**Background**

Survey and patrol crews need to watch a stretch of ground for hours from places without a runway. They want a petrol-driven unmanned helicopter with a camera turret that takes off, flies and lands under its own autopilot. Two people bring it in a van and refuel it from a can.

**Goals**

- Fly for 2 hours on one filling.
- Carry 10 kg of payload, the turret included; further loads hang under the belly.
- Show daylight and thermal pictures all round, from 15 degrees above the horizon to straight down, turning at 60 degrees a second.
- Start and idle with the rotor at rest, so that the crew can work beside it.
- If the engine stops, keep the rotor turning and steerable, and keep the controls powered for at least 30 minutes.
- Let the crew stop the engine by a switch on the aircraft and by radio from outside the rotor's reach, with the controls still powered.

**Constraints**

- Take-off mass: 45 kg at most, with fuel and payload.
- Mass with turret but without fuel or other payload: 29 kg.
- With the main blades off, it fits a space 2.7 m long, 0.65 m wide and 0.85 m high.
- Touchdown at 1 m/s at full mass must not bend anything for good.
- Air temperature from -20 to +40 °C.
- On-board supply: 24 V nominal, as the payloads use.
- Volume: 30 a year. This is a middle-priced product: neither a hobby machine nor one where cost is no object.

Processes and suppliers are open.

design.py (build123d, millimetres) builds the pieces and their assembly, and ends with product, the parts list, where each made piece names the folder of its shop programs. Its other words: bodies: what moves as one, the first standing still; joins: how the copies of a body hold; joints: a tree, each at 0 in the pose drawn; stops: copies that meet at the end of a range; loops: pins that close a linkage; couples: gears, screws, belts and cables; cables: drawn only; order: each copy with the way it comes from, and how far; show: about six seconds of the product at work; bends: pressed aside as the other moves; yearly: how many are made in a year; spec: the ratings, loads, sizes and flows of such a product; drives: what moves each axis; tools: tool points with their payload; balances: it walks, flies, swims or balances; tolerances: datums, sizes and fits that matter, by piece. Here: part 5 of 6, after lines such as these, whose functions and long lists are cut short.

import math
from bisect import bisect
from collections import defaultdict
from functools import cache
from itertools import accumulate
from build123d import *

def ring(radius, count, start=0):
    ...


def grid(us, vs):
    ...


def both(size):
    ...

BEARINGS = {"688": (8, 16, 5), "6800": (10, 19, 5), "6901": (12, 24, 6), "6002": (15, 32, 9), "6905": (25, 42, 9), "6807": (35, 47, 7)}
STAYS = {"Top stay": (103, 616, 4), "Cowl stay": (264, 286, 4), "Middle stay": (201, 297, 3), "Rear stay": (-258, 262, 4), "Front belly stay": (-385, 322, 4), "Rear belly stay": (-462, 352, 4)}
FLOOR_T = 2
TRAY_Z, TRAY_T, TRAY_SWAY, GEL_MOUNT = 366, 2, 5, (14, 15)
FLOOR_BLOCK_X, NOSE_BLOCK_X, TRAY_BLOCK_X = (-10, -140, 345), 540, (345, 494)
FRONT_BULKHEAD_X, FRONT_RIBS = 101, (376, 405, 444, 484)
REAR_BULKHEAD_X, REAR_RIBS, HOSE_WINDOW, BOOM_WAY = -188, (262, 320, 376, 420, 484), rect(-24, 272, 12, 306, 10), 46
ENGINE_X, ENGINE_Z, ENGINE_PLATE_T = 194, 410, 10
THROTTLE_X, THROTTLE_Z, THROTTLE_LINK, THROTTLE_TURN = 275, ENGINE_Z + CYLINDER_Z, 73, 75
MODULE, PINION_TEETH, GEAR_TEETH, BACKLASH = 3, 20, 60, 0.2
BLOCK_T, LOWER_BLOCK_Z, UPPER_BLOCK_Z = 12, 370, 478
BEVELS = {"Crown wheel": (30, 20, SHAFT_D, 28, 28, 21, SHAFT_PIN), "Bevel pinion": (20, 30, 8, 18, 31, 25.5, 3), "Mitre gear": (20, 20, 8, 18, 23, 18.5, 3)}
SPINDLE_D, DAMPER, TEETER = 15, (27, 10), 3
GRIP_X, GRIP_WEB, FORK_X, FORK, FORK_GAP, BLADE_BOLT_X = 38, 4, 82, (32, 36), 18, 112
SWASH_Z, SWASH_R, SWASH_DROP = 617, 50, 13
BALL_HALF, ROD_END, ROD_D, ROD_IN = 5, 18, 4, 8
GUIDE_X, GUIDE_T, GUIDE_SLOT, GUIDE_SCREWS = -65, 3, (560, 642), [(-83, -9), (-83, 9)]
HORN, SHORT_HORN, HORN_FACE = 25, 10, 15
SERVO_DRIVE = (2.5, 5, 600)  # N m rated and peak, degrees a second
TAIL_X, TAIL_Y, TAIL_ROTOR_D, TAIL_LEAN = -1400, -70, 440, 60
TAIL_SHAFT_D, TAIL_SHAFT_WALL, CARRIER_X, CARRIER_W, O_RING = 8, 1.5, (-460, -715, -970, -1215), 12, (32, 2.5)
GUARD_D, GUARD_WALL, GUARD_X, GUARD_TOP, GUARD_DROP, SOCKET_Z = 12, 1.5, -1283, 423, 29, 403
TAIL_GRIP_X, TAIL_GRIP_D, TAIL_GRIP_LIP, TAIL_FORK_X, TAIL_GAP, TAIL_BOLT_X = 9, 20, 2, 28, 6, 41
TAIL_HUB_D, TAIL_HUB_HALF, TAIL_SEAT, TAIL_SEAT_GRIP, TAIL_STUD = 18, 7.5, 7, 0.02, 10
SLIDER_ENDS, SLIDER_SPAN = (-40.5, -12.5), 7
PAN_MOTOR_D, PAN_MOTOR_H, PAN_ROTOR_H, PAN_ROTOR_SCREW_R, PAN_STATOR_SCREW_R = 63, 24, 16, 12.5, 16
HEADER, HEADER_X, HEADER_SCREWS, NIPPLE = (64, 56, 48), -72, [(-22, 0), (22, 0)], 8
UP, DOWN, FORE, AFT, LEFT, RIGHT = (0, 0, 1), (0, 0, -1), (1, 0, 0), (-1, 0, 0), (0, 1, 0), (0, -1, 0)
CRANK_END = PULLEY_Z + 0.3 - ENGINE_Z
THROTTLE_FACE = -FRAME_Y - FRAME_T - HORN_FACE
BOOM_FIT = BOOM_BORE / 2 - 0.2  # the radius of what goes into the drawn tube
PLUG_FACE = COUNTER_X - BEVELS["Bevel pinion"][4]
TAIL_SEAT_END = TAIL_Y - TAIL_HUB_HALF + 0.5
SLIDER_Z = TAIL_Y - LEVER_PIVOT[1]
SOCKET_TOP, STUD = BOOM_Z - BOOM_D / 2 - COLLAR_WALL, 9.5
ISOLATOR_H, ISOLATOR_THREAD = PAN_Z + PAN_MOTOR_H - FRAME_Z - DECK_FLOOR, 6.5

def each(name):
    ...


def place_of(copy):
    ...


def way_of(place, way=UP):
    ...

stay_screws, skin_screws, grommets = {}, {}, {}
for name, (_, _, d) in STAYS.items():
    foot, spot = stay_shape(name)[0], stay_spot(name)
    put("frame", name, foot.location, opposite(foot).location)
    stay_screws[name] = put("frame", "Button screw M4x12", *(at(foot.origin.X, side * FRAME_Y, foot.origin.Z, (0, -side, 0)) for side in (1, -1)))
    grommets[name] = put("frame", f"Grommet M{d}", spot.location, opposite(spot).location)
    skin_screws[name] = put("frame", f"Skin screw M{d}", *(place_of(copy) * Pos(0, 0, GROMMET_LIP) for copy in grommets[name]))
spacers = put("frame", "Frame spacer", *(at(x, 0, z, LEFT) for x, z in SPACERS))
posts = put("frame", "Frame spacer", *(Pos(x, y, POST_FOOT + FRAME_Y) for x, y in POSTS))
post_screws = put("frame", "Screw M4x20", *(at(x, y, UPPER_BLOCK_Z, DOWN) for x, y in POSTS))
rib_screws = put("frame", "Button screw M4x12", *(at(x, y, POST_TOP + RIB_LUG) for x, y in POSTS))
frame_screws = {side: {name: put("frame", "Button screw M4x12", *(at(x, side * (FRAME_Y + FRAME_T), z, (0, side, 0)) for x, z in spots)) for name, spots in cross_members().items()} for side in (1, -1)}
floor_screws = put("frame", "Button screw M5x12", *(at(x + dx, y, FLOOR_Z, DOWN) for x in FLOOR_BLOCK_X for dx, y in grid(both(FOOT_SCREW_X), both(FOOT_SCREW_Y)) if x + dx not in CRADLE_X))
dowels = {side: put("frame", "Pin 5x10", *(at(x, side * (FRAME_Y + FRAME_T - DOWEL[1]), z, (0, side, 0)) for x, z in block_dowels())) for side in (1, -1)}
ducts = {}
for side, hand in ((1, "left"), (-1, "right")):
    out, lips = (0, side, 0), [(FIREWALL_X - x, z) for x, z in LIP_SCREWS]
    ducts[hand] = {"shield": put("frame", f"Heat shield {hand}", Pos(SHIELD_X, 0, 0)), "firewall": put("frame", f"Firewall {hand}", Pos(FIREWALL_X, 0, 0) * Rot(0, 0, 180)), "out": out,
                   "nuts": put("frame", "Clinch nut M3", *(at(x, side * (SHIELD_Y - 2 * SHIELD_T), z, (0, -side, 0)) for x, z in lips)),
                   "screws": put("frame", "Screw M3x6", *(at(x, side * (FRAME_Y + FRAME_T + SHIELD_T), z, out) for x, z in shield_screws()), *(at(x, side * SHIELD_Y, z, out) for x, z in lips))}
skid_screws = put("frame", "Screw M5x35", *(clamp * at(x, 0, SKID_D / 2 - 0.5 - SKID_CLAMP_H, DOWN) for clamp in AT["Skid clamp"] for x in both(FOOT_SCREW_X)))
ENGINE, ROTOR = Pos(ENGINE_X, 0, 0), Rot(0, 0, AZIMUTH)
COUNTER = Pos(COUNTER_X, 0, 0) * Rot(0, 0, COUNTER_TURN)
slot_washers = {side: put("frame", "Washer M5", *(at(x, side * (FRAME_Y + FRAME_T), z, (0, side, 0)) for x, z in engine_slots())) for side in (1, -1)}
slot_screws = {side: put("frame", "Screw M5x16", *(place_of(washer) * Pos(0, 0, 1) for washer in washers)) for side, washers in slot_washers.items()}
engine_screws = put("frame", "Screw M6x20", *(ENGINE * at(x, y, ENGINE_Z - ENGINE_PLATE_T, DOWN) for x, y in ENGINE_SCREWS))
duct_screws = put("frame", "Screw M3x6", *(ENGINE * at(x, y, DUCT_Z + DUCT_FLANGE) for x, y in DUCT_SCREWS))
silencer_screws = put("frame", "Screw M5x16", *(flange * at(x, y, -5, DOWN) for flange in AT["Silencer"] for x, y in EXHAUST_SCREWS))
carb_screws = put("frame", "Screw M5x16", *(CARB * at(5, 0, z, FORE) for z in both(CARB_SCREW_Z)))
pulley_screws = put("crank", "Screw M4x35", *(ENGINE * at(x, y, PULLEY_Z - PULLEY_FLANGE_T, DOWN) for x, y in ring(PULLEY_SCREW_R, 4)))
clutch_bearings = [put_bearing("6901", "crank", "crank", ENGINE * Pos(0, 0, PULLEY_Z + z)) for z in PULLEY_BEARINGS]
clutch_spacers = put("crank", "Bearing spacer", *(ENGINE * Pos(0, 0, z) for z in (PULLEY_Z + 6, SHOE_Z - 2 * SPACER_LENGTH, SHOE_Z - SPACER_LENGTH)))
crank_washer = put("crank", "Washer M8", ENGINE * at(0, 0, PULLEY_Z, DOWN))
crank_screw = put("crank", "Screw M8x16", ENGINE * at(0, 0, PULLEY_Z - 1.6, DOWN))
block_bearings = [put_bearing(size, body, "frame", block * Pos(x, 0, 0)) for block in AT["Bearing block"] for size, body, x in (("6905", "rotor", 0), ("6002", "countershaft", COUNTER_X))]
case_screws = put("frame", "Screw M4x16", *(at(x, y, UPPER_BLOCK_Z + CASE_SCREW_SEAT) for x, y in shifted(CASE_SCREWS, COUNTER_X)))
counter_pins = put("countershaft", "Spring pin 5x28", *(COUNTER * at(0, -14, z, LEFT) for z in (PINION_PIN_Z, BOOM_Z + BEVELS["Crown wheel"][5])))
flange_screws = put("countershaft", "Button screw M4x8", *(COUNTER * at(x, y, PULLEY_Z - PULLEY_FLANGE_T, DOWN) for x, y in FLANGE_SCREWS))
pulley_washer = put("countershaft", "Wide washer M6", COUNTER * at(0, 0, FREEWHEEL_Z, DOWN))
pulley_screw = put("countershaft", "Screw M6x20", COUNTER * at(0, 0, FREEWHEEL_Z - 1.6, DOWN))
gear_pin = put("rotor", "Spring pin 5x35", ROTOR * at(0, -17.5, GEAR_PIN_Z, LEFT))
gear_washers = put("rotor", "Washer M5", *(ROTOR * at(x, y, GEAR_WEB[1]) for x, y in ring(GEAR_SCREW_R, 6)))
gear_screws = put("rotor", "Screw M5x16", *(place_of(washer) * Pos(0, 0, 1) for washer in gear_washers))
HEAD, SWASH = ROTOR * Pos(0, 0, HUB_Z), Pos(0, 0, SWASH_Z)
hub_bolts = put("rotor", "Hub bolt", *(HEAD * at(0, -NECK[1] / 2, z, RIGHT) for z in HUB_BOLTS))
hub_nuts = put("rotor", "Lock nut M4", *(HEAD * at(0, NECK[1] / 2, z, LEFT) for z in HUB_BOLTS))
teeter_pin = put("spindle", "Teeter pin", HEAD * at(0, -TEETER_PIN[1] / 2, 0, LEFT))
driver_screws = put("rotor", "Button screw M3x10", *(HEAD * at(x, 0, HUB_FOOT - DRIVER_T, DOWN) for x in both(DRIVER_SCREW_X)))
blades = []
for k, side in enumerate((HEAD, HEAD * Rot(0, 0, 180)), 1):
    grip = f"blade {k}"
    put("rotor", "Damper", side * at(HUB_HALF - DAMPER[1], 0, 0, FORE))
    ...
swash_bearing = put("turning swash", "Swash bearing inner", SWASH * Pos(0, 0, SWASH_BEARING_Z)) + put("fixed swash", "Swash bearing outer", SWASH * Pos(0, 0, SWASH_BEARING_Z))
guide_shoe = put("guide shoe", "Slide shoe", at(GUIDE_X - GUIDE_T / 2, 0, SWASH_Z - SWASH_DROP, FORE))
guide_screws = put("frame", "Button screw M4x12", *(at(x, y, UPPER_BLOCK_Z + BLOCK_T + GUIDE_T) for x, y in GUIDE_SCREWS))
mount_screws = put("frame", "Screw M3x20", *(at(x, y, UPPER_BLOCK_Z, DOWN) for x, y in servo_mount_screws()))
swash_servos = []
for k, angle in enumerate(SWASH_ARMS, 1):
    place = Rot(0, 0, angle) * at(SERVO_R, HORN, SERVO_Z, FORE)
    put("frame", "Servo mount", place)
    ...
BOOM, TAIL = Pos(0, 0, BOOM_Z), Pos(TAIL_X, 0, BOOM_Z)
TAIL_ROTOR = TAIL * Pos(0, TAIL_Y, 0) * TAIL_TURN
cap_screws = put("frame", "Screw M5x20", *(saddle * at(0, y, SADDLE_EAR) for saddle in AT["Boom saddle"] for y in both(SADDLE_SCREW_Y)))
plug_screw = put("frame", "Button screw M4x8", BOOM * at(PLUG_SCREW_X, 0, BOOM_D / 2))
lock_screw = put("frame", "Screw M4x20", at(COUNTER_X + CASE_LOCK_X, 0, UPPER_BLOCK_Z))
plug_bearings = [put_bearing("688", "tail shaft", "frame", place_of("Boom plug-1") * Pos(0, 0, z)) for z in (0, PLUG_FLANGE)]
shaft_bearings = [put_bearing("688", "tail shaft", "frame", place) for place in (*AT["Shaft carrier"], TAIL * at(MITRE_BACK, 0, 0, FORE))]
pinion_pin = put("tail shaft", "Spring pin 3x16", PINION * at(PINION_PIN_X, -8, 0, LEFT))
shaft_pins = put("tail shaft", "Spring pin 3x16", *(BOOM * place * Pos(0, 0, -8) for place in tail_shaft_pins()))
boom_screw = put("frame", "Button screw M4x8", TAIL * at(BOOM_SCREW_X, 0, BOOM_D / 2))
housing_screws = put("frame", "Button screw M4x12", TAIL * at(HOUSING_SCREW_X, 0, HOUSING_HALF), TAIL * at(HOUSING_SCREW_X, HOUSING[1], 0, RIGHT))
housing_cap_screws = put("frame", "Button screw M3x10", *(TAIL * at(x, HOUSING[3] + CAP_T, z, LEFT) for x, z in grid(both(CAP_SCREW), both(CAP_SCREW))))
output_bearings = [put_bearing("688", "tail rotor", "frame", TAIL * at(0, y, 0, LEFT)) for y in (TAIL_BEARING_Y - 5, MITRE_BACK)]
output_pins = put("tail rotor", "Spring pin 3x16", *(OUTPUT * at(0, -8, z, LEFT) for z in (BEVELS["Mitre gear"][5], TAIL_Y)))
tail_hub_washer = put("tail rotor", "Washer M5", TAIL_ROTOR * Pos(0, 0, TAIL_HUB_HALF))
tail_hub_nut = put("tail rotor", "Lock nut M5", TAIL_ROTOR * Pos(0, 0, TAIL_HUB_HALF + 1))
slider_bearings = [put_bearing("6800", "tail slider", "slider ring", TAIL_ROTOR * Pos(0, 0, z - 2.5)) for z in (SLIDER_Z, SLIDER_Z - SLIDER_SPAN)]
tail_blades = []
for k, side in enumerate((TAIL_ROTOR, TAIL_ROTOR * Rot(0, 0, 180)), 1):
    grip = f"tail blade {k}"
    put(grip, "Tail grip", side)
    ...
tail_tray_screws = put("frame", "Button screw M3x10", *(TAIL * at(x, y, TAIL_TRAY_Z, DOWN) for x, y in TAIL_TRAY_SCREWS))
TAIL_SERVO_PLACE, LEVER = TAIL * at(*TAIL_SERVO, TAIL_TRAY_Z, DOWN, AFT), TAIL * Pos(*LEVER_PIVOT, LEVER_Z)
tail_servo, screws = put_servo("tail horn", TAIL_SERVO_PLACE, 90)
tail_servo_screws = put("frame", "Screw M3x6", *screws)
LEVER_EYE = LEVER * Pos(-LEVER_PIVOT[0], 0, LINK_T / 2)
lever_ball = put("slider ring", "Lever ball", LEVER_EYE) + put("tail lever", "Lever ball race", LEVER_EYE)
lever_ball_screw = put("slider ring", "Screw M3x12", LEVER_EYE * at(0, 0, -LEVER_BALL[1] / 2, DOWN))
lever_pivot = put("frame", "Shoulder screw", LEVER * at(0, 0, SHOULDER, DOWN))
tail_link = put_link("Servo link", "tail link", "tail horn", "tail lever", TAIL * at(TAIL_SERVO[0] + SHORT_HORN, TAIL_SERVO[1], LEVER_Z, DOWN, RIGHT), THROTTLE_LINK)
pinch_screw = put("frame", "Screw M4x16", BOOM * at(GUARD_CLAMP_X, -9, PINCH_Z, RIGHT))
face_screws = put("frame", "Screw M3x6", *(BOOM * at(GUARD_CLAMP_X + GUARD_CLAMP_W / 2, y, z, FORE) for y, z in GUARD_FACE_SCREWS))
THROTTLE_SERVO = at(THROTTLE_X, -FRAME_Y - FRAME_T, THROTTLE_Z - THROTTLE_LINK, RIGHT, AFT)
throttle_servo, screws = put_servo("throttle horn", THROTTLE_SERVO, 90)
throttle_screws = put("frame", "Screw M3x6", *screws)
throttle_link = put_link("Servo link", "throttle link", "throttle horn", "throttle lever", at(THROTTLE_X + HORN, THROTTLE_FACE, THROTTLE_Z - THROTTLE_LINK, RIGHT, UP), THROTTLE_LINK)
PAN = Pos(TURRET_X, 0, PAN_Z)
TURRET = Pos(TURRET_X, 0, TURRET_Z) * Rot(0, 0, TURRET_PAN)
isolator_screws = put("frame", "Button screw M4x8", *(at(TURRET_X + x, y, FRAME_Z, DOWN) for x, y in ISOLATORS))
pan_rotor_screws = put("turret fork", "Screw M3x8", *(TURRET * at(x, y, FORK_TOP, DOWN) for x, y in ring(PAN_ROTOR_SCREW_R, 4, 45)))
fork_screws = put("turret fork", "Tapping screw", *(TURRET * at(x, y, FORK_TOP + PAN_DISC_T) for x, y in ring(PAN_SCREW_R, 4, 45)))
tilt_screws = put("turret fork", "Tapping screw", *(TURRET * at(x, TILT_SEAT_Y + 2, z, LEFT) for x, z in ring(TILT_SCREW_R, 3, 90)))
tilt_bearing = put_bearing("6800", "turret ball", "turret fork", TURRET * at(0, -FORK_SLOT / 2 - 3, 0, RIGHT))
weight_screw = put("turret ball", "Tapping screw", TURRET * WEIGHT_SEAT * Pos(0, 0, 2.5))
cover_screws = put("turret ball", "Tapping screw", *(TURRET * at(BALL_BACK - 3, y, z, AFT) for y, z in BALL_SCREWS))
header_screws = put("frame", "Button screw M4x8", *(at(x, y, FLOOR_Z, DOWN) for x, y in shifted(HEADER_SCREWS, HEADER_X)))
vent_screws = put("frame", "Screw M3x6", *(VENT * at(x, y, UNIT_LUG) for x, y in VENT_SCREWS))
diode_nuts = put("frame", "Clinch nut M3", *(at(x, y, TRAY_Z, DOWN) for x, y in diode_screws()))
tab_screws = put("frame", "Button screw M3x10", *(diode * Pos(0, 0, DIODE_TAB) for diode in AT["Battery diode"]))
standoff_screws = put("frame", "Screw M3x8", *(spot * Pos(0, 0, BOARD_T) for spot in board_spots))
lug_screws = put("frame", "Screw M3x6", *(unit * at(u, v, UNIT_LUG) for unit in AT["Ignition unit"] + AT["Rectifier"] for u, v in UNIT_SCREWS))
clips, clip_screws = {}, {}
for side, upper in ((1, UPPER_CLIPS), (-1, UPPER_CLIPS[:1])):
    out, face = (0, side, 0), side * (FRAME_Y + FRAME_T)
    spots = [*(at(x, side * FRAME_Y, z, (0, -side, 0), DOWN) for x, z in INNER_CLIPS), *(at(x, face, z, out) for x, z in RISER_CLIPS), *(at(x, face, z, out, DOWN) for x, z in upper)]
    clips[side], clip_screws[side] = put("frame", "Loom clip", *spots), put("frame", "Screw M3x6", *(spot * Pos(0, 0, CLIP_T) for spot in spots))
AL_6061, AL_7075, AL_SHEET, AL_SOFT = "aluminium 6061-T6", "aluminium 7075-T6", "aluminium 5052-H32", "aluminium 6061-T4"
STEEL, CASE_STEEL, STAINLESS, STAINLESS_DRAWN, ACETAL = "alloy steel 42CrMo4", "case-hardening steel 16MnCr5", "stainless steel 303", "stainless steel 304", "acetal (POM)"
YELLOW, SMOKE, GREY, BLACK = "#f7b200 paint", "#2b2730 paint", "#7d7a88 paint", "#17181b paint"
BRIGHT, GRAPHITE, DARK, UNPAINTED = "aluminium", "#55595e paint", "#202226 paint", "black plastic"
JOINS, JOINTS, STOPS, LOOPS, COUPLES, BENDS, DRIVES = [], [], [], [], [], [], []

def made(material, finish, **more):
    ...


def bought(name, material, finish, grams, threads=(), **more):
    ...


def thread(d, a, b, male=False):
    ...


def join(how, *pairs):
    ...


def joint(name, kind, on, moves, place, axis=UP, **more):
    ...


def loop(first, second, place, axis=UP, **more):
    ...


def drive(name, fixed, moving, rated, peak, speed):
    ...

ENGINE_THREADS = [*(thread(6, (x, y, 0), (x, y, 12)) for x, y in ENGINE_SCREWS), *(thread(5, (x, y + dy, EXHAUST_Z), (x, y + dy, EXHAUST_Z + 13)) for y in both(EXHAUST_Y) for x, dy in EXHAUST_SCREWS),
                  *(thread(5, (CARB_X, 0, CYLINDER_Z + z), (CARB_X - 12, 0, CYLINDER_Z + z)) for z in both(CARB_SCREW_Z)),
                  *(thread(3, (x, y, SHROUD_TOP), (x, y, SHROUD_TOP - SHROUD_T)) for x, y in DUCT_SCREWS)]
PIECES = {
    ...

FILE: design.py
    "Rear bulkhead": made(AL_6061, BRIGHT),
    "Foot block": made(AL_6061, BRIGHT),
    "Frame spacer": made(AL_6061, BRIGHT),
    "Floor": made(AL_6061, DARK),
    "Tank cradle": made(AL_6061, DARK),
    "Heat shield left": made(AL_SHEET, BRIGHT),
    "Heat shield right": made(AL_SHEET, BRIGHT),
    "Firewall left": made(AL_SHEET, BRIGHT),
    "Firewall right": made(AL_SHEET, BRIGHT),
    # The skids are the landing spring: hardened and tempered after welding, they take 1.3 m/s at 45 kg without a set
    "Skid arch": made(STEEL, BLACK),
    "Skid runner": made(STEEL, BLACK),
    "Skid cap": bought("tube end cap 18 mm", "rubber EPDM", "black rubber", 3),
    "Skid clamp": made(AL_6061, DARK),
    "Engine": bought("flat twin two-stroke petrol motor 100 cc 8 kW at 8400 rpm, with fan, shroud, baffles, starting cone and 300 W flywheel alternator", "aluminium", "#8a8d90 paint", 3800, ENGINE_THREADS),
    "Crankshaft": bought("flat twin two-stroke petrol motor 100 cc 8 kW at 8400 rpm, with fan, shroud, baffles, starting cone and 300 W flywheel alternator", "steel", "blackened steel", 1150, [thread(8, (0, 0, CRANK_END), (0, 0, CRANK_END + 20))]),
    "Intake duct": made("PA12", "black plastic"),
    "Silencer": bought("silencer for a 50 cc cylinder", "stainless steel 304", "stainless steel", 330),
    "Carburettor": bought("diaphragm carburettor with pump and throttle return spring", "aluminium", BRIGHT, 180),
    "Throttle lever": bought("diaphragm carburettor with pump and throttle return spring", "steel", "zinc steel", 15, [thread(3, (HORN, THROTTLE_FACE, 0), (HORN, THROTTLE_FACE + 4, 0))]),
    "Air filter": bought("foam air filter with a silicone neck and clip for 32 mm", "silicone", "black rubber", 60),
    "Air box": made("PA12", UNPAINTED),
    "Engine plate": made(AL_6061, BRIGHT),
    "Jack bolt": {"bought": "ISO4017 M6x55"},
    "Jack nut": {"bought": "ISO4035 M6"},
    "Clutch shoe": made(STEEL, "blackened steel"),
    "Clutch bell": made(AL_7075, BRIGHT),
    "Clutch liner": bought("clutch lining 2.3 x 21", "phenolic laminate", "#5a4636 plastic", 20),
    "Small pulley": made(AL_7075, BRIGHT),
    "Pulley flange": made(AL_6061, BRIGHT),
    "Large pulley": made(AL_7075, BRIGHT),
    "Large flange": made(AL_6061, BRIGHT),
    "Belt": bought("high-power toothed belt HTD 900-5M-25 CXP", "rubber CR", "black rubber", 85),
    "Freewheel": bought("sprag freewheel bearing CSK15PP with two keyways, 15 x 35 x 11, 17 N m", "steel", "steel", 60),
    "Freewheel key": bought("parallel key DIN 6885 B 2 x 2 x 22", "steel", "steel", 0.7),
    "Bearing block": made(AL_6061, BRIGHT),
    "Bevel case": made(AL_6061, BRIGHT),
    "Shaft seal": bought("shaft seal G 15 x 21 x 3", "rubber NBR", "black rubber", 1.5),
    "Countershaft": made(STEEL, "steel"),
    "Countershaft key": bought("parallel key DIN 6885-3 A 5 x 3 x 20", "steel", "steel", 2.2),
    "Pinion": made(STEEL, "blackened steel"),
    "Crown wheel": bought("steel bevel gear m1.25 z30, teeth induction hardened to 55 HRC, bore 15", "steel", "blackened steel", 55),
    "Pulley spacer": made(AL_6061, BRIGHT),
    "Mast": made(STEEL, "steel"),
    "Mast spacer": made(AL_6061, BRIGHT),
    "Bearing spacer": made(AL_7075, BRIGHT),
    "Gear hub": made(AL_7075, BRIGHT),
    "Main gear": made(ACETAL, "#e8e6dc plastic"),
    "Magnet": {"bought": "MAGNET 6x3"},
    "Speed sensor": bought("Hall speed sensor M8, 5 V", "stainless steel 303", "stainless steel", 14, [thread(8, (0, 0, 0), (0, 0, 34), male=True)]),
    "Sensor nut": {"bought": "ISO4035 M8"},
    "Spring pin 5x28": bought("coiled spring pin ISO 8748 5 x 28", "spring steel", "blackened steel", 3.2),
    "Spring pin 5x35": bought("coiled spring pin ISO 8748 5 x 35", "spring steel", "blackened steel", 4),
    "Spring pin 3x16": bought("coiled spring pin ISO 8748 3 x 16", "spring steel", "blackened steel", 0.7),
    "Washer M5": {"bought": "ISO7089 M5"},
    "Washer M8": {"bought": "ISO7089 M8"},
    "Wide washer M6": bought("washer ISO 7093 M6, 6.4 x 18 x 1.6", "steel", "zinc steel", 2.8),
    "Wide washer M8": bought("washer ISO 7093 M8, 8.4 x 24 x 2", "steel", "zinc steel", 6),
    "Hub": made(AL_7075, GRAPHITE),
    "Hub bolt": bought("fitted bolt M4 x 35, plain shank 24, class 12.9", "steel", "steel", 4, [thread(4, (0, 0, -24), (0, 0, -35), male=True)]),
    "Teeter sleeve": made("phosphor bronze", "bronze"),
    "Teeter pin": bought("hardened dowel pin ISO 8734 6 m6 x 24", "bearing steel 100Cr6", "steel", 5.3),
    "Damper": made("rubber NBR", "black rubber"),
    "Spindle": made(CASE_STEEL, "steel"),
    "Grip": made(AL_7075, GRAPHITE),
    "Needle bearing": bought("drawn cup needle bearing HK1512, 15 x 21 x 12", "bearing steel 100Cr6", "steel", 11),
    "Needle spacer": made(AL_7075, BRIGHT),
    "Pitch arm": made(AL_7075, BRIGHT),
    "Driver plate": made(AL_7075, BRIGHT),
    "Slide shoe": made(ACETAL, "black plastic"),
    "Main blade": bought("carbon rotor blade 990 x 90, NACA 0012, balanced at 27% of the chord, root 18 for M8", "carbon fibre", BLACK, 480),
    "Blade bolt": bought("shanked blade bolt M8 x 48, grip 34, class 12.9", "steel", "steel", 23, [thread(8, (0, 0, -34), (0, 0, -48), male=True)]),
    "Thrust housing race": bought("thrust ball bearing 51101, 12 x 26 x 9", "steel", "steel", 14),
    "Thrust shaft race": bought("thrust ball bearing 51101, 12 x 26 x 9", "steel", "steel", 8),
    "Swash ball": bought("spherical plain bearing GE15FW, 15 x 30 x 16", "steel", "steel", 28),
    "Swash ball race": bought("spherical plain bearing GE15FW, 15 x 30 x 16", "steel", "steel", 20),
    "Swash bearing inner": bought("ball bearing 6807-2RS, 35 x 47 x 7", "steel", "steel", 11),
    "Swash bearing outer": bought("ball bearing 6807-2RS, 35 x 47 x 7", "steel", "steel", 18),
    "Turning swash ring": made(AL_7075, BRIGHT),
    "Fixed swash ring": made(AL_7075, GRAPHITE),
    "Guide pin": made(STAINLESS, "stainless steel", threads=[thread(3, (0, 0, -6), (0, 0, 1), male=True)]),
    "Swash guide": made(AL_SHEET, DARK),
    "Servo mount": made(AL_6061, BRIGHT),
    "Servo": bought("brushless servo 40 x 20 x 39, 8.4 V, 5 N m, 0.1 s for 60 degrees, with aluminium horn and plug-in lead", "aluminium", DARK, 78),
    "Servo horn": bought("brushless servo 40 x 20 x 39, 8.4 V, 5 N m, 0.1 s for 60 degrees, with aluminium horn and plug-in lead", "aluminium", "#b3261e paint", 6, [thread(3, (0, y, HORN_FACE), (0, y, HORN_FACE - 4)) for y in (SHORT_HORN, HORN)]),
    "Rod end": bought("rod end M4, ball for M3", "steel", "zinc steel", 4, [thread(ROD_D, (ROD_END, 0, 0), (ROD_END - ROD_IN - 1, 0, 0))]),
    "Rod end ball": bought("rod end M4, ball for M3", "steel", "steel", 2),
    "Rod nut": {"bought": "ISO4035 M4"},
    "Pitch rod": made(STAINLESS_DRAWN, "stainless steel"),
    "Servo rod": made(STAINLESS_DRAWN, "stainless steel"),
    "Boom": made(AL_6061, "#d9c58f paint"),
    "Boom saddle": made(AL_6061, BRIGHT),
    "Boom cap": made(AL_6061, BRIGHT),
    "Boom sleeve": bought("rubber sleeve 39 x 46 x 65", "rubber EPDM", "black rubber", 30),
    "Boom plug": made(AL_6061, BRIGHT),
    "Pinion shaft": made(STEEL, "steel"),
    "Shaft carrier": made(ACETAL, "black plastic"),
    "Conduit": made(AL_6061, BRIGHT),
    "O ring": {"bought": "ORING 32x2.5"},
    "Tail shaft": made(STAINLESS_DRAWN, "stainless steel"),
    "Bevel pinion": bought("steel bevel gear m1.25 z20 for z30, teeth induction hardened to 55 HRC, bore 8", "steel", "blackened steel", 28),
    "Mitre gear": bought("steel mitre gear m1.25 z20, teeth induction hardened to 55 HRC, bore 8", "steel", "blackened steel", 24),
    "Tail spigot": made(AL_6061, BRIGHT, threads=[thread(6, (GUARD_X - TAIL_X, 0, -BOOM_FIT), (GUARD_X - TAIL_X, 0, -12))]),
    "Tail housing": made(AL_6061, DARK),
    "Housing cap": made(AL_6061, DARK),
    "Tail output shaft": made(STEEL, "steel", threads=[thread(5, (0, 0, TAIL_SEAT_END - TAIL_STUD), (0, 0, TAIL_SEAT_END - 0.5), male=True)]),
    "Tail hub": made(STEEL, "zinc steel"),
    "Tail grip": made(AL_7075, BRIGHT),
    "Tail blade": bought("carbon tail rotor blade 180 x 36, root 6 for M5", "carbon fibre", "#2c3038 paint", 14),
    "Tail blade bolt": bought("shanked blade bolt M5 x 30, grip 21, class 12.9", "steel", "blackened steel", 5.3, [thread(5, (0, 0, -21), (0, 0, -30), male=True)]),
    "Tail thrust housing race": bought("thrust ball bearing F8-16M, 8 x 16 x 5", "steel", "steel", 2.5),
    "Tail thrust shaft race": bought("thrust ball bearing F8-16M, 8 x 16 x 5", "steel", "steel", 1.5),
    "Tail grip shim": bought("shim washer 13 x 16 x 0.5", "steel", "steel", 0.3),
    "Tail shim": bought("shim washer 8 x 10 x 0.5", "steel", "steel", 0.1),
    "Pitch slider": made("phosphor bronze", "bronze"),
    "Pitch yoke": made(AL_7075, DARK),
    "Slider ring": made(AL_7075, DARK),
    "Tail tray": made(AL_6061, DARK),
    "Tail lever": made(AL_7075, DARK),
    "Lever ball": bought("spherical plain bearing 3 x 10 x 5", "steel", "steel", 1),
    "Lever ball race": bought("spherical plain bearing 3 x 10 x 5", "steel", "steel", 1),
    "Pitch link": made(AL_7075, BRIGHT),
    "Servo link": made(AL_7075, BRIGHT),
    "Shoulder screw": bought("shoulder screw 4 x 3, M3", "stainless steel 303", "stainless steel", 1.2, [thread(3, (0, 0, 0), (0, 0, -4), male=True)]),
    "Tail guard": made(STAINLESS_DRAWN, "stainless steel"),
    "Guard socket": made(AL_7075, DARK, threads=[thread(6, (0, 0, STUD), (0, 0, 2), male=True)]),
    "Guard collar": made(AL_6061, "#cdb98a paint"),
    "Guard clamp": made(AL_6061, DARK),
    "Turret fork": made("PA12", GREY),
    "Fork cap": made("PA12", GREY),
    "Turret ball": made("PA12", GREY),
    "Ball cover": made("PA12", GREY),
    "Balance weight": made("brass C360", "brass"),
    "Pan disc": made(AL_6061, GREY),
    "Turret plate": made(AL_6061, BRIGHT),
    "Turret deck": made(AL_6061, DARK),
    "Tilt axle": made(AL_6061, BRIGHT),
    "Day camera": bought("daylight zoom camera module 12 V 3 W", "aluminium", DARK, 130),
    "Thermal camera": bought("thermal camera core 640 x 512, 12 V 1.5 W", "aluminium", DARK, 90),
    "Day window": bought("coated glass window 43 x 2", "glass", "#15131a plastic", 7),
    "Thermal window": bought("germanium window 43 x 2", "glass", "#15131a plastic", 15),
    "Tilt stator": bought("brushless gimbal motor 40 x 15 with absolute encoder, 24 V 0.2 N m", "aluminium", DARK, 60),
    "Tilt rotor": bought("brushless gimbal motor 40 x 15 with absolute encoder, 24 V 0.2 N m", "steel", "steel", 30),
    "Pan stator": bought("hollow brushless gimbal motor 63 x 24 with absolute encoder, 24 V 0.4 N m", "aluminium", DARK, 120, [thread(3, (x, y, PAN_MOTOR_H), (x, y, PAN_MOTOR_H - 7)) for x, y in ring(PAN_STATOR_SCREW_R, 4, 45)]),
    "Pan rotor": bought("hollow brushless gimbal motor 63 x 24 with absolute encoder, 24 V 0.4 N m", "aluminium", DARK, 80, [thread(3, (x, y, 0), (x, y, 6)) for x, y in ring(PAN_ROTOR_SCREW_R, 4, 45)]),
    "Slip ring": bought("capsule slip ring 12.5 mm, 12 ways of 2 A and 100 Mbit Ethernet", "ABS", "black plastic", 8),
    "Slip ring rotor": bought("capsule slip ring 12.5 mm, 12 ways of 2 A and 100 Mbit Ethernet", "ABS", "black plastic", 3),
    "Gimbal controller": bought("two-axis gimbal controller 24 V 2 A", "aluminium", DARK, 30),
    "Video encoder": bought("two-channel H.265 video encoder with Ethernet and 12 V camera supply, 24 V 4 W", "aluminium", DARK, 35),
    "Camera gyro": bought("gimbal gyro module 5 V 0.1 W", "ABS", "black plastic", 2),
    "Isolator": bought("rubber vibration mount 15 x 15, M4 both ends", "rubber NR", "black rubber", 7, [thread(4, (0, 0, 0), (0, 0, ISOLATOR_THREAD)), thread(4, (0, 0, ISOLATOR_H), (0, 0, ISOLATOR_H - ISOLATOR_THREAD))]),
    "Tapping screw": {"bought": "TAPPING 2.9x9.5"},
    "Fuel tank": made("HDPE", "#e9e7dd plastic"),
    "Tank stopper": bought("tank stopper 24 mm with filtered pick-up, roll-over vent valve and capacitive level sender 5 V 0.05 W", "rubber NBR", "black rubber", 40),
    "Tank strap": bought("hook-and-loop strap 25 x 550", "webbing", "black fabric", 14, flexible=True),
    "Header tank": bought("header tank 0.13 l with air trap and four nipples", "aluminium", BRIGHT, 85, [thread(4, (x, y, 0), (x, y, 7)) for x, y in HEADER_SCREWS]),
    "Fill valve": bought("self-closing fuel filling valve, M8 bulkhead", "aluminium", BRIGHT, 8, [thread(8, (0, 0, -FLOOR_T), (0, 0, 10), male=True)]),
    "Fill valve nut": {"bought": "ISO4035 M8"},
    "Vent valve": bought("fuel vent manifold with anti-siphon valve and three nipples", "aluminium", BRIGHT, 22),
    "Vent grommet": bought("cable grommet 5 x 8, for 2 mm plate", "rubber CR", "black rubber", 0.5),
    "Battery": bought("lithium battery 6S 22.2 V 3.3 Ah with protection board and thermistor", "ABS", "#27408b plastic", 510),
    "Battery strap": bought("hook-and-loop strap 25 x 250", "webbing", "black fabric", 6, flexible=True),
    "Avionics tray": made(AL_6061, DARK),

    "Gel mount": bought("silicone gel vibration mount 14 x 15, 7 N/mm, M5 stud and socket", "silicone", "#c9ccd0 plastic", 7,
                        [thread(5, (0, 0, 0), (0, 0, -8), male=True), thread(5, (0, 0, GEL_MOUNT[1]), (0, 0, GEL_MOUNT[1] - 7))]),
    "Standoff": {"bought": "STANDOFF M3x8"},
    "Power board": made("FR4", "green plastic"),
    "Battery diode": bought("Schottky diode MBRF1645, 45 V 16 A, insulated TO-220F, on heat paste", "epoxy", "black plastic", 2),
    "Autopilot board": made("FR4", "green plastic"),
    "Radio": bought("command and video radio 24 V 8 W, 20 Mbit/s, with Ethernet and serial ports and whip aerial", "aluminium", BRIGHT, 140),
    "Servo regulator": bought("servo regulator 24 V to 8.4 V, 25 A, with two redundant stages", "aluminium", "#b3261e paint", 95),
    "Ignition unit": bought("twin capacitor ignition 24 V 0.5 A with kill input", "aluminium", BRIGHT, 190),
    "Rectifier": bought("three-phase rectifier and regulator 26 V 12 A", "aluminium", DARK, 130),
    "Tail lead plug": bought("locking in-line plug and socket, 3 ways, 5 A", "PA6", "black plastic", 3),
    "Altimeter": bought("laser altimeter 5 V 0.5 W", "ABS", "black plastic", 20),
    "Satellite receiver": bought("satellite receiver with compass 5 V 0.5 W", "ABS", "black plastic", 35),
    "Stop switch": bought("locking toggle switch 28 V 5 A, M6 bush", "ABS", "chrome", 6, [thread(6, (0, 0, -FLOOR_T), (0, 0, 5), male=True)]),
    "Switch nut": {"bought": "ISO4035 M6"},
    "Master switch": bought("locking toggle switch 28 V 20 A, M12 bush", "ABS", "chrome", 28, [thread(12, (0, 0, -FLOOR_T), (0, 0, 9), male=True)]),
    "Master switch nut": {"bought": "ISO4035 M12"},
    "Lead grommet": bought("cable grommet 6.5 x 14, for 3 mm plate", "silicone", "black rubber", 1.5),
    "Tray grommet": bought("cable grommet 18 x 22, for 2 mm plate", "rubber CR", "black rubber", 2),
    "Boom grommet": bought("push-in cable grommet 7 x 9", "rubber CR", "black rubber", 0.2),
    "Loom clip": bought("P-clip 9 mm for M3", "PA6", "black plastic", 0.8),
    "Bearing 6002 inner": {"bought": "BEARING 6002"},
    "Bearing 6002 outer": {"bought": "BEARING 6002"},
    "Bearing 6800 inner": {"bought": "BEARING 6800"},
    "Bearing 6800 outer": {"bought": "BEARING 6800"},
    "Bearing 688 inner": {"bought": "BEARING 688"},
    "Bearing 688 outer": {"bought": "BEARING 688"},
    "Bearing 6901 inner": {"bought": "BEARING 6901"},
    "Bearing 6901 outer": {"bought": "BEARING 6901"},
    "Bearing 6905 inner": bought("ball bearing 6905-2RS, 25 x 42 x 9", "steel", "steel", 15),
    "Bearing 6905 outer": bought("ball bearing 6905-2RS, 25 x 42 x 9", "steel", "steel", 27),
    "Button screw M3x10": {"bought": "ISO7380 M3x10"},
    "Button screw M4x12": {"bought": "ISO7380 M4x12"},
    "Button screw M4x8": {"bought": "ISO7380 M4x8"},
    "Button screw M5x12": {"bought": "ISO7380 M5x12"},
    "Button screw M5x16": {"bought": "ISO7380 M5x16"},
    "Button screw M5x8": {"bought": "ISO7380 M5x8"},
    "Clinch nut M3": {"bought": "CLINCH M3"},
    "Lock nut M4": {"bought": "ISO10511 M4"},
    "Lock nut M5": {"bought": "ISO7040 M5"},
    "Lock nut M8": {"bought": "ISO7040 M8"},
    "Pin 5x10": {"bought": "ISO2338 5x10"},
    "Screw M3x12": {"bought": "ISO4762 M3x12"},
    "Screw M3x14": {"bought": "ISO4762 M3x14"},
    "Screw M3x16": {"bought": "ISO4762 M3x16"},
    "Screw M3x20": {"bought": "ISO4762 M3x20"},
    "Screw M3x6": {"bought": "ISO4762 M3x6"},
    "Screw M3x8": {"bought": "ISO4762 M3x8"},
    "Screw M4x10": {"bought": "ISO4762 M4x10"},
    "Screw M4x16": {"bought": "ISO4762 M4x16"},
    "Screw M4x20": {"bought": "ISO4762 M4x20"},
    "Screw M4x35": {"bought": "ISO4762 M4x35"},
    "Screw M5x16": {"bought": "ISO4762 M5x16"},
    "Screw M5x20": {"bought": "ISO4762 M5x20"},
    "Screw M5x30": {"bought": "ISO4762 M5x30"},
    "Screw M5x35": {"bought": "ISO4762 M5x35"},
    "Screw M6x20": {"bought": "ISO4762 M6x20"},
    "Screw M8x16": {"bought": "ISO4762 M8x16"},
}

# The halves are solvent-welded along the spine, and taped over the joint
join("glue", ("Cowl left-1", "Cowl right-1"), ("Rear fairing left-1", "Rear fairing right-1"),
     *grid(["Cowl tape-1"], ("Cowl left-1", "Cowl right-1")), *grid(["Rear tape-1"], ("Rear fairing left-1", "Rear fairing right-1")))
join("press", ("Position light-1", "Rear fairing left-1"), ("Position light-2", "Rear fairing right-1"))
join("glue", *((f"{piece}-1", f"Rear fairing {hand}-1") for hand in ("left", "right") for piece in (f"Seam strip {hand}", f"Shoulder strip {hand}", "Fairing rib", "Cone former")))
join("press", *((nut, *duct["firewall"]) for duct in ducts.values() for nut in duct["nuts"]))

join("weld", *grid(each("Skid arch"), each("Skid runner")))
join("press", *((cap, f"Skid runner-{k // 2 + 1}") for k, cap in enumerate(each("Skid cap"))))

joint("main rotor", "hinge", "frame", "rotor", Pos(0, 0, UPPER_BLOCK_Z), DOWN)
joint("countershaft", "hinge", "frame", "countershaft", COUNTER * Pos(0, 0, UPPER_BLOCK_Z))
joint("crank", "hinge", "frame", "crank", ENGINE * Pos(0, 0, ENGINE_Z))
COUPLES += [{"follows": "countershaft", "drive": "main rotor", "ratio": GEAR_TEETH / PINION_TEETH, "between": ["Pinion-1", "Main gear-1"]},
            {"follows": "crank", "drive": "countershaft", "between": ["Small pulley-1", "Large pulley-1"], "belt": "Belt-1"}]
drive("main rotor", "Engine-1", "Crankshaft-1", 51, 57, 8400)  # 9 and 10 N m through 6:1, less 5%
join("press", *((outer, f"Bearing block-{k // 2 + 1}") for k, (_, outer) in enumerate(block_bearings)), *((inner, ("Mast-1", "Countershaft-1")[k % 2]) for k, (inner, _) in enumerate(block_bearings)),
     *((outer, "Small pulley-1") for _, outer in clutch_bearings), *grid(each("Freewheel"), ["Large pulley-1"]), *grid(counter_pins, ["Countershaft-1"]), (*gear_pin, "Mast-1"),
     ("Air filter-1", "Carburettor-1"), ("Air filter-1", "Air box-1"), ("Freewheel key-1", "Large pulley-1"), ("Shaft seal-1", "Bevel case-1"),
     *((dowel, f"Bearing block-{k % 2 + 1}") for side in (1, -1) for k, dowel in enumerate(dowels[side])))
join("glue", ("Clutch liner-1", "Clutch bell-1"), *grid(each("Magnet"), ["Gear hub-1"]))
# The clutch shoe is keyed to the crank, and the freewheels to the countershaft
# Every screw in metal that has no lock nut takes thread locker; only those that hold the drive and the blades are listed
join("glue", (*crank_screw, "Crankshaft-1"), (*pulley_screw, "Countershaft-1"))

# The servos' and blades' ranges hold collective and cyclic together; the autopilot mixes the three servos, and never runs one alone
joint("teeter", "hinge", "rotor", "spindle", HEAD, LEFT, range=both(TEETER), holds_by=["Damper-1", "Spindle-1"])
BENDS += [[damper, "Spindle-1"] for damper in each("Damper")]
joint("swash lift", "slide", "rotor", "swash ball", SWASH, range=(-9, 14))
joint("swash tilt", "ball", "swash ball", "turning swash", SWASH, range=both(12))
for z in both(BEARINGS["6807"][2] / 2):
    loop("turning swash", "fixed swash", SWASH * Pos(0, 0, z - SWASH_DROP))
joint("guide shoe", "slide", "frame", "guide shoe", place_of(*guide_shoe), FORE, range=(-22, 28))
loop("fixed swash", "guide shoe", place_of(*guide_shoe), FORE, type="slot", along=FORE)
for k, blade in enumerate(blades, 1):
    joint(f"blade pitch {k}", "hinge", "spindle", f"blade {k}", blade["place"] * Pos(GRIP_X, 0, 0), AFT, range=(-11, 21))
    joint(f"pitch rod {k}", "ball", "turning swash", f"pitch rod {k}", place_of(blade["balls"][0]), FORE, range=both(20))
    loop(f"pitch rod {k}", f"blade {k}", place_of(blade["balls"][1]), type="ball")
    joint(f"driver shoe {k}", "slide", "rotor", f"driver shoe {k}", place_of(*blade["shoe"]), LEFT, range=(-1, 3))
    loop(f"pitch rod {k}", f"driver shoe {k}", place_of(*blade["shoe"]), FORE, type="slot", along=UP)
    join("press", *grid(blade["bearings"], [f"Grip-{k}"]))
    join("glue", (*blade["screw"], "Spindle-1"), *grid(blade["arm screws"], [f"Grip-{k}"]))
for k, servo in enumerate(swash_servos, 1):
    joint(f"swash servo {k}", "hinge", "frame", f"swash horn {k}", servo["place"], DOWN, range=(-20, 36))
    drive(f"swash servo {k}", *servo["unit"], *SERVO_DRIVE)
    joint(f"servo rod {k}", "ball", f"swash horn {k}", f"servo rod {k}", place_of(servo["balls"][0]), FORE, range=both(45))
    if k > 1:
        loop(f"servo rod {k}", "fixed swash", place_of(servo["balls"][1]), type="ball")
joint("fixed swash", "ball", "servo rod 1", "fixed swash", place_of(swash_servos[0]["balls"][1]), FORE, range=both(20))
# The hub's bore shuts the teeter pin in
join("press", (*teeter_pin, "Spindle-1"), ("Teeter sleeve-1", "Hub-1"), *grid(each("Damper"), ["Hub-1"]))
# The swashplate's bearings are pushed and pulled, so they are set in retaining compound
join("glue", ("Swash ball race-1", "Turning swash ring-1"), (swash_bearing[0], "Turning swash ring-1"), (swash_bearing[1], "Fixed swash ring-1"))

joint("tail shaft", "hinge", "frame", "tail shaft", BOOM * Pos(PLUG_FACE, 0, 0), FORE)
joint("tail rotor", "hinge", "frame", "tail rotor", TAIL, RIGHT)
COUPLES += [{"follows": "tail shaft", "drive": "countershaft", "ratio": BEVELS["Crown wheel"][0] / BEVELS["Bevel pinion"][0], "between": ["Bevel pinion-1", "Crown wheel-1"]},
            {"follows": "tail rotor", "drive": "tail shaft", "ratio": 1, "between": ["Mitre gear-2", "Mitre gear-1"]}]
joint("tail servo", "hinge", "frame", "tail horn", TAIL_SERVO_PLACE, range=(-12, 25))
drive("tail servo", *tail_servo, *SERVO_DRIVE)
joint("tail link", "hinge", "tail horn", "tail link", place_of(tail_link["pins"][0]))
joint("tail lever", "hinge", "frame", "tail lever", LEVER)
loop("tail link", "tail lever", place_of(tail_link["pins"][1]))
joint("tail slider", "slide", "tail rotor", "tail slider", TAIL_ROTOR * Pos(0, 0, SLIDER_Z), DOWN, range=(-3, 6))
joint("slider ring", "ball", "tail lever", "slider ring", LEVER_EYE, range={"tilt": both(3), "lean": both(3), "turn": both(15)})
for z in (SLIDER_Z, SLIDER_Z - SLIDER_SPAN):
    loop("slider ring", "tail slider", TAIL_ROTOR * Pos(0, 0, z))
for k, blade in enumerate(tail_blades, 1):
    joint(f"tail pitch {k}", "hinge", "tail rotor", f"tail blade {k}", blade["place"] * Pos(TAIL_GRIP_X, 0, 0), AFT, range=(-12, 25))
    joint(f"pitch link {k}", "hinge", "tail slider", f"pitch link {k}", place_of(blade["pins"][0]))
    loop(f"pitch link {k}", f"tail blade {k}", place_of(blade["pins"][1]))
    join("press", *((outer, f"Tail grip-{k}") for _, outer in blade["bearings"]), *((inner, "Tail hub-1") for inner, _ in blade["bearings"]))
    join("glue", (*blade["screw"], "Tail hub-1"))
joint("throttle", "hinge", "frame", "throttle horn", THROTTLE_SERVO, range=both(THROTTLE_TURN / 2))
drive("throttle", *throttle_servo, *SERVO_DRIVE)
joint("throttle link", "hinge", "throttle horn", "throttle link", place_of(throttle_link["pins"][0]))
joint("throttle lever", "hinge", "frame", "throttle lever", place_of("Throttle lever-1"), RIGHT)
loop("throttle link", "throttle lever", place_of(throttle_link["pins"][1]))
join("press", *zip((outer for _, outer in plug_bearings + shaft_bearings + output_bearings), ["Boom plug-1", "Boom plug-1", *each("Shaft carrier"), "Tail spigot-1", "Tail housing-1", "Housing cap-1"]),
     *((inner, "Tail shaft-1") for inner, _ in shaft_bearings), *((inner, "Tail output shaft-1") for inner, _ in output_bearings), *grid(shaft_pins, ["Tail shaft-1"]), *grid(output_pins, ["Tail output shaft-1"]),
     *((inner, "Pinion shaft-1") for inner, _ in plug_bearings), (*pinion_pin, "Pinion shaft-1"), *grid(["Conduit-1"], each("Shaft carrier")),
     *grid(each("O ring"), ["Boom-1"]), ("Boom sleeve-1", "Boom-1"), *((inner, "Pitch slider-1") for inner, _ in slider_bearings), ("Tail hub-1", "Tail output shaft-1"))
join("glue", ("Boom plug-1", "Boom-1"), ("Tail spigot-1", "Boom-1"), ("Tail guard-1", "Guard socket-1"), ("Pitch yoke-1", "Pitch slider-1"), *((outer, "Slider ring-1") for _, outer in slider_bearings),
     (lever_ball[1], "Tail lever-1"))
join("clamp", *grid(each("Boom cap") + ["Guard clamp-1"], ["Boom-1"]), ("Guard clamp-1", "Tail guard-1"))

joint("turret pan", "hinge", "frame", "turret fork", PAN)
joint("turret tilt", "hinge", "turret fork", "turret ball", TURRET, RIGHT, range=(-120, 20))
drive("turret pan", "Pan stator-1", "Pan rotor-1", 0.3, 0.4, 90)
drive("turret tilt", "Tilt stator-1", "Tilt rotor-1", 0.15, 0.2, 90)
join("glue", (tilt_bearing[1], "Turret fork-1"), ("Tilt axle-1", "Turret ball-1"), ("Tilt rotor-1", "Turret ball-1"), ("Camera gyro-1", "Day camera-1"),
     ("Slip ring-1", "Pan stator-1"), ("Slip ring rotor-1", "Pan disc-1"))
# Caps and windows lie on a bead of silicone, which seals them and is cut through for service
join("glue", *grid(each("Fork cap"), ["Turret fork-1"]), *grid(("Day camera-1", "Thermal camera-1", "Day window-1", "Thermal window-1"), ["Turret ball-1"]), *grid(("Gimbal controller-1", "Video encoder-1"), ["Pan disc-1"]))

join("press", *zip(each("Tank stopper"), each("Fuel tank")), *grid(each("Standoff") + diode_nuts, ["Avionics tray-1"]), ("Lead grommet-1", "Side frame-2"),
     *grid(each("Tray grommet"), ["Avionics tray-1"]), *grid(each("Boom grommet"), ["Boom-1"]), *grid(each("Vent grommet"), ["Floor-1"]))
# The straps are drawn tight through the floor and close by hook and loop, not by a knot
for held, straps in (("Fuel tank", "Tank strap"), ("Battery", "Battery strap")):
    join("tie", *((band, other) for k, band in enumerate(each(straps)) for other in (f"{held}-{k // 2 + 1}", "Floor-1")))
# On damping foam tape
join("glue", ("Radio-1", "Avionics tray-1"), ("Servo regulator-1", "Avionics tray-1"), ("Tail lead plug-1", "Side frame-1"), ("Altimeter-1", "Floor-1"), ("Satellite receiver-1", "Boom cap-2"))

# ---------------------------------------------------------------- order of assembly
def fit(copies, way, travel):
    return [{"put": [copies] if isinstance(copies, str) else list(copies), "from": way, "travel": travel}]


def insert(copies, travel=40, way=UP):
    """Screws, pins and the like, each along its own axis; those that come the same way share a step."""
    ways = {copy: way_of(place_of(copy), way) for copy in copies}
    return [step for common in dict.fromkeys(ways.values()) for step in fit([copy for copy in copies if ways[copy] == common], common, travel)]


def button_in(copies):
    """Rubber pieces are squeezed through their holes and open again behind them."""
    return [{"put": copies, "in_place": "opened"}]


def aside(name, first, *steps):
    """A sub-assembly, built on the bench."""
    ORDER.append({"group": name, "steps": [{"put": [first] if isinstance(first, str) else first}, *sum(steps, [])]})
    return "@" + name


def rod_group(name, rod):
    way = way_of(place_of(rod["rod"][0]))
    return aside(name, rod["rod"], fit(rod["shoe"], way, 70) if "shoe" in rod else [],
                 *(fit(nut, side, 20) + fit([end, ball], side, 20) for nut, end, ball, side in zip(rod["nuts"], rod["ends"], rod["balls"], (tuple(-v for v in way), way))))


def fit_link(link):
    return insert(link["link"], 15) + insert(link["pins"], 15)


ORDER = []
side_frames = [aside(name, f"Side frame-{k + 1}", fit([f"{stay}-{k + 1}" for stay in STAYS], way, 20), insert([stay_screws[stay][k] for stay in STAYS]), insert(clips[way[1]], 20), insert(clip_screws[way[1]]))
               for k, (name, way) in enumerate((("left frame", LEFT), ("right frame", RIGHT)))]

servos = [aside(f"servo {k}", f"Servo mount-{k}", fit(servo["unit"], way_of(servo["place"]), 50), insert(servo["screws"])) for k, servo in enumerate(swash_servos, 1)]
upper_block = aside("upper block", "Bearing block-2", *(fit(bearing, DOWN, 20) for bearing in block_bearings[2:]), *(fit(servo, UP, 80) for servo in servos), insert(mount_screws),
                    fit(posts, UP, 20), insert(post_screws))
main_gear = aside("main gear", "Main gear-1", fit("Gear hub-1", DOWN, 50), fit(each("Magnet"), DOWN, 20), insert(gear_washers), insert(gear_screws))
mast = aside("mast", "Mast-1", fit(main_gear, DOWN, 70), insert(gear_pin, 110), fit("Mast spacer-1", UP, 300))
bevel_case = aside("bevel case", "Bevel case-1", fit("Shaft seal-1", DOWN, 20))
countershaft = aside("countershaft", "Countershaft-1", fit("Crown wheel-1", UP, 50), insert(counter_pins[1:], 60), fit(bevel_case, DOWN, 160), fit("Pinion-1", DOWN, 110), insert(counter_pins[:1], 60))
large_pulley = aside("large pulley", "Large pulley-1", fit("Freewheel key-1", DOWN, 40), fit("Freewheel-2", DOWN, 40), fit("Freewheel-1", DOWN, 30), fit("Large flange-1", DOWN, 20), insert(flange_screws))
gearbox = aside("gearbox", "Bearing block-1", *(fit(bearing, UP, 20) for bearing in block_bearings[:2]), fit("Speed sensor-1", DOWN, 40), insert(each("Sensor nut")),
                fit(mast, UP, 40), fit(countershaft, UP, 400), fit(upper_block, UP, 250), insert(case_screws, 60),
                fit("Pulley spacer-1", DOWN, 50), insert(each("Countershaft key"), 10, FORE), fit(large_pulley, DOWN, 40), insert(pulley_washer), insert(pulley_screw))

bell = aside("clutch bell", "Small pulley-1", fit(clutch_bearings[1], DOWN, 40), fit(clutch_spacers[0], DOWN, 30), fit(clutch_bearings[0], DOWN, 20), fit("Clutch bell-1", UP, 20), fit("Clutch liner-1", UP, 30),
             fit("Pulley flange-1", DOWN, 20), insert(pulley_screws, 50))
engine = aside("engine", ["Engine-1", "Crankshaft-1"], fit("Engine plate-1", DOWN, 100), insert(engine_screws, 100), fit("Clutch shoe-1", DOWN, 70), fit(clutch_spacers[2], DOWN, 60), fit(clutch_spacers[1], DOWN, 50),
               fit(bell, DOWN, 70), insert(crank_washer), insert(crank_screw), fit(["Carburettor-1", "Throttle lever-1"], FORE, 40), insert(carb_screws, 80),
               fit("Jack nut-1", AFT, 20), insert(each("Jack bolt"), 30))

carriers = [aside(f"carrier {k}", f"Shaft carrier-{k}", fit(shaft_bearings[k - 1], FORE, 20), [{"put": [f"O ring-{k}"], "in_place": "opened"}]) for k in range(1, len(CARRIER_X) + 1)]
tail_shaft = aside("tail shaft", "Tail shaft-1", *(fit(carrier, AFT, x - TAIL_X + 20) for carrier, x in zip(carriers, CARRIER_X)), fit("Conduit-1", AFT, 850), insert(shaft_pins[1:]))
plug = aside("boom plug", "Boom plug-1", fit(plug_bearings[1], AFT, 60), fit("Pinion shaft-1", AFT, 90), fit(plug_bearings[0], FORE, 30), fit("Bevel pinion-1", FORE, 30), insert(pinion_pin))
spigot = aside("tail spigot", "Tail spigot-1", fit(shaft_bearings[-1], AFT, 20))
output = aside("output shaft", "Tail output shaft-1", fit("Mitre gear-2", LEFT, 30), insert(output_pins[:1]))
housing_cap = aside("housing cap", "Housing cap-1", fit(output_bearings[1], RIGHT, 20))
slider = aside("slider", "Pitch slider-1", fit(slider_bearings[1], RIGHT, 40), fit("Slider ring-1", RIGHT, 40), fit(slider_bearings[0], RIGHT, 30), fit("Pitch yoke-1", RIGHT, 20))
lever = aside("tail lever", "Tail lever-1", fit(lever_ball, UP, 20))
tail_grips = [aside(f"tail grip {k}", f"Tail grip-{k}", fit(blade["bearings"][0], way_of(blade["place"], FORE), 45), insert(blade["grip shim"])) for k, blade in enumerate(tail_blades, 1)]
tail_head = aside("tail head", "Tail hub-1",
                  *(fit(grip, out, 30) + fit(blade["thrust"], out, 40) + insert(blade["shim"]) + fit(blade["bearings"][1], out, 40) + insert(blade["washer"]) + insert(blade["screw"]) + fit(f"Tail blade-{k}", out, 30)
                    + insert(blade["bolt"]) + insert(blade["nut"]) for k, (grip, blade) in enumerate(zip(tail_grips, tail_blades), 1) for out in [way_of(blade["place"], FORE)]))
tail = aside("tail gearbox", "Tail housing-1", fit(output_bearings[0], LEFT, 50), fit(output, LEFT, 120), fit(slider, RIGHT, 70), fit(tail_head, RIGHT, 40), fit(housing_cap, LEFT, 20), insert(housing_cap_screws),
             insert(tail_hub_washer), insert(tail_hub_nut), insert(output_pins[1:], 80), *(fit_link(blade) for blade in tail_blades),
             fit("Tail tray-1", DOWN, 30), insert(tail_tray_screws), fit(tail_servo, DOWN, 50), insert(tail_servo_screws),
             fit(lever, DOWN, 20), insert(lever_pivot + lever_ball_screw), fit_link(tail_link))
boom = aside("boom", "Boom-1", fit(tail_shaft, AFT, 1250), fit(plug, FORE, 60), fit("Guard collar-1", AFT, 140), fit(spigot, AFT, 140), fit("Mitre gear-1", AFT, 30), insert(shaft_pins[:1]), insert(boom_screw),
             fit("Guard socket-1", DOWN, 20), fit("Tail guard-1", DOWN, 40), fit("Guard clamp-1", FORE, 960), insert(pinch_screw + face_screws), fit("Boom sleeve-1", FORE, 780), insert(plug_screw),
             fit(tail, AFT, 80), insert(housing_screws))

swashplate = aside("swashplate", "Turning swash ring-1", fit(["Swash ball-1", "Swash ball race-1"], UP, 30), fit(swash_bearing, DOWN, 20), fit("Fixed swash ring-1", DOWN, 20))
grips = [aside(f"grip {k}", f"Grip-{k}", fit(blade["bearings"][1], inward, 40), fit(blade["spacer"], inward, 30), fit(blade["bearings"][0], inward, 20))
         for k, blade in enumerate(blades, 1) for inward in [way_of(blade["place"], AFT)]]
teeter = aside("teeter", "Spindle-1", fit("Teeter sleeve-1", way_of(HEAD, FORE), 120), insert(teeter_pin, 40))
head = aside("head", "Hub-1", fit(teeter, way_of(HEAD, FORE), 130), insert(each("Damper"), 70), fit("Driver plate-1", DOWN, 20), insert(driver_screws),
             *(fit(grip, out, 50) + fit(blade["thrust"], out, 80) + insert(blade["washer"], 70) + insert(blade["screw"], 80) + fit(f"Pitch arm-{k}", way_of(blade["place"], RIGHT), 20) + insert(blade["arm screws"])
               for k, (grip, blade) in enumerate(zip(grips, blades), 1) for out in [way_of(blade["place"], FORE)]))
guide = aside("guide", "Swash guide-1", [{"put": guide_shoe, "path": [(0, 0, GUIDE_SLOT[0] - SWASH_Z + SWASH_DROP), (20, 0, 0)]}])
servo_rods = [rod_group(f"servo rod {k}", servo) for k, servo in enumerate(swash_servos, 1)]
pitch_rods = [rod_group(f"pitch rod {k}", blade) for k, blade in enumerate(blades, 1)]

deck = aside("turret deck", "Turret deck-1", fit(each("Isolator"), UP, 20), insert(isolator_screws))
floor = aside("floor", "Floor-1", fit(["Altimeter-1", "Header tank-1"], UP, 20), insert(header_screws), button_in(each("Vent grommet")),
              fit(["Stop switch-1", "Master switch-1", "Fill valve-1"], UP, 40), insert(["Switch nut-1", "Master switch nut-1", "Fill valve nut-1"]))
skids = aside("skids", "Skid runner-1", fit(each("Skid arch"), UP, 30), fit("Skid runner-2", DOWN, 30), insert(each("Skid cap")))
firewalls = [aside(f"{hand} firewall", duct["firewall"], insert(duct["nuts"], 10)) for hand, duct in ducts.items()]

sight, tilt_axis = way_of(TURRET, FORE), way_of(TURRET, LEFT)
behind, axle_side = way_of(TURRET, AFT), way_of(TURRET, RIGHT)
cover = aside("ball cover", "Ball cover-1", insert(each("Balance weight"), 60), insert(weight_screw, 70))
ball = aside("turret ball", "Turret ball-1", fit(["Day window-1", "Thermal window-1"], sight, 20), fit(["Day camera-1", "Thermal camera-1"], behind, 100), fit("Camera gyro-1", behind, 60), fit(cover, behind, 20), insert(cover_screws, 70))
pan_drive = aside("pan drive", ["Pan stator-1", "Pan rotor-1"], fit("Pan disc-1", DOWN, 20), insert(pan_rotor_screws), fit(["Gimbal controller-1", "Video encoder-1"], DOWN, 20))
turret = aside("turret", "Turret fork-1", fit(ball, DOWN, 170), fit(tilt_bearing, axle_side, 40), fit("Tilt axle-1", axle_side, 50), fit(["Tilt stator-1", "Tilt rotor-1"], tilt_axis, 50), insert(tilt_screws),
               fit("Fork cap-1", tilt_axis, 30), fit("Fork cap-2", axle_side, 30), fit(pan_drive, UP, 30), insert(fork_screws))
tray = aside("avionics", "Avionics tray-1", fit(each("Standoff") + diode_nuts, DOWN, 20), button_in(each("Tray grommet")), fit(each("Battery diode"), UP, 20), insert(tab_screws),
             fit(["Power board-1", "Autopilot board-1", "Radio-1", "Servo regulator-1"], UP, 20), insert(standoff_screws))


def skin_group(name, stays, k, more=(), *steps):
    soft = [grommets[stay][side] for stay in stays for side in k]
    return aside(name.lower(), f"{name}-1", button_in([*soft, *more]), *steps)


belly = skin_group("Belly panel", ("Front belly stay", "Rear belly stay"), (0, 1))
rear_fairings = [skin_group(f"Rear fairing {side}", ("Middle stay", "Rear stay"), [k], [f"Position light-{k + 1}"], fit([f"Seam strip {side}-1", f"Shoulder strip {side}-1"], inward, 240))
                 for k, (side, inward) in enumerate((("left", RIGHT), ("right", LEFT)))]
cowls = [skin_group(f"Cowl {side}", ("Top stay", "Cowl stay"), [k]) for k, side in enumerate(("left", "right"))]
cowl = aside("cowl", cowls[0], fit(cowls[1], RIGHT, 20), fit("Cowl tape-1", DOWN, 30))
taped_half = aside("taped rear half", rear_fairings[0], fit("Rear tape-1", DOWN, 20))

lower_blocks, tray_blocks = each("Foot block")[:-len(TRAY_BLOCK_X)], each("Foot block")[-len(TRAY_BLOCK_X):]
tray_block_screws = [screw for side in (1, -1) for screw in frame_screws[side]["foot blocks"][2 * len(lower_blocks):]]
right_screws = [screw for screws in frame_screws[-1].values() for screw in screws if screw not in tray_block_screws]


def screw_on(members, name, travel, count):
    """Each cross member is screwed to the left frame before the next comes."""
    return [step for k, member in enumerate(members) for step in fit(member, RIGHT, travel) + insert(frame_screws[1][name][k * count:(k + 1) * count])]


ORDER += sum([
    [{"put": [side_frames[0]]}], fit(gearbox, RIGHT, 160), insert(dowels[1]), insert(frame_screws[1]["bearing blocks"]), fit(engine, RIGHT, 380), insert(slot_washers[1]), insert(slot_screws[1]),
    screw_on(["Front bulkhead-1"], "front bulkhead", 100, len(FRONT_RIBS)), screw_on(["Rear bulkhead-1"], "rear bulkhead", 100, len(REAR_RIBS)),
    screw_on(lower_blocks, "foot blocks", 100, 2), screw_on(spacers, "spacers", 100, 1), screw_on(each("Boom saddle"), "saddles", 100, 2), screw_on([deck], "turret deck", 100, 2),
    # The belt is endless: with the large flange off and the engine slid back, it is slipped over the pulleys from below
    [{"put": ["Belt-1"], "in_place": "wound"}], fit(side_frames[1], RIGHT, 160), insert(dowels[-1]), insert(right_screws), insert(slot_washers[-1]), insert(slot_screws[-1]),
    button_in(each("Lead grommet")), fit(throttle_servo, RIGHT, 60), insert(throttle_screws), fit_link(throttle_link), fit(["Ignition unit-1", "Tail lead plug-1"], LEFT, 40), fit("Rectifier-1", RIGHT, 40), insert(lug_screws),
    fit("Silencer-1", RIGHT, 150), fit("Silencer-2", LEFT, 150), insert(silencer_screws, 200),
    *(fit(firewall, duct["out"], 160) + fit(duct["shield"], duct["out"], 170) + insert(duct["screws"], 130) for firewall, duct in zip(firewalls, ducts.values())),
    fit("Intake duct-1", UP, 90), insert(duct_screws, 80),
    fit(floor, DOWN, 200), insert(floor_screws), fit(skids, DOWN, 30), fit(each("Skid clamp"), DOWN, 30), insert(skid_screws, 50),
    # The bevel case is filled through its bore; the saddles find their place on the boom once its plug is home and locked
    fit(boom, AFT, 360), insert(lock_screw, 60), insert(each("Boom grommet"), 10), fit(each("Boom cap"), UP, 60), insert(cap_screws, 60), fit(["Satellite receiver-1", "Vent valve-1"], UP, 40), insert(vent_screws),
    fit(swashplate, UP, 130), *(fit(rod, way_of(servo["place"]), 30) + insert(servo["ball screws"]) for rod, servo in zip(servo_rods, swash_servos)), fit(guide, AFT, 30), insert(guide_screws),
    fit("Fairing rib-1", UP, 150), insert(rib_screws, 150),
    fit(head, UP, 60), insert(hub_bolts, 50), insert(hub_nuts), *(fit(rod, way_of(blade["place"], RIGHT), 40) + insert(blade["ball screws"]) for rod, blade in zip(pitch_rods, blades)),
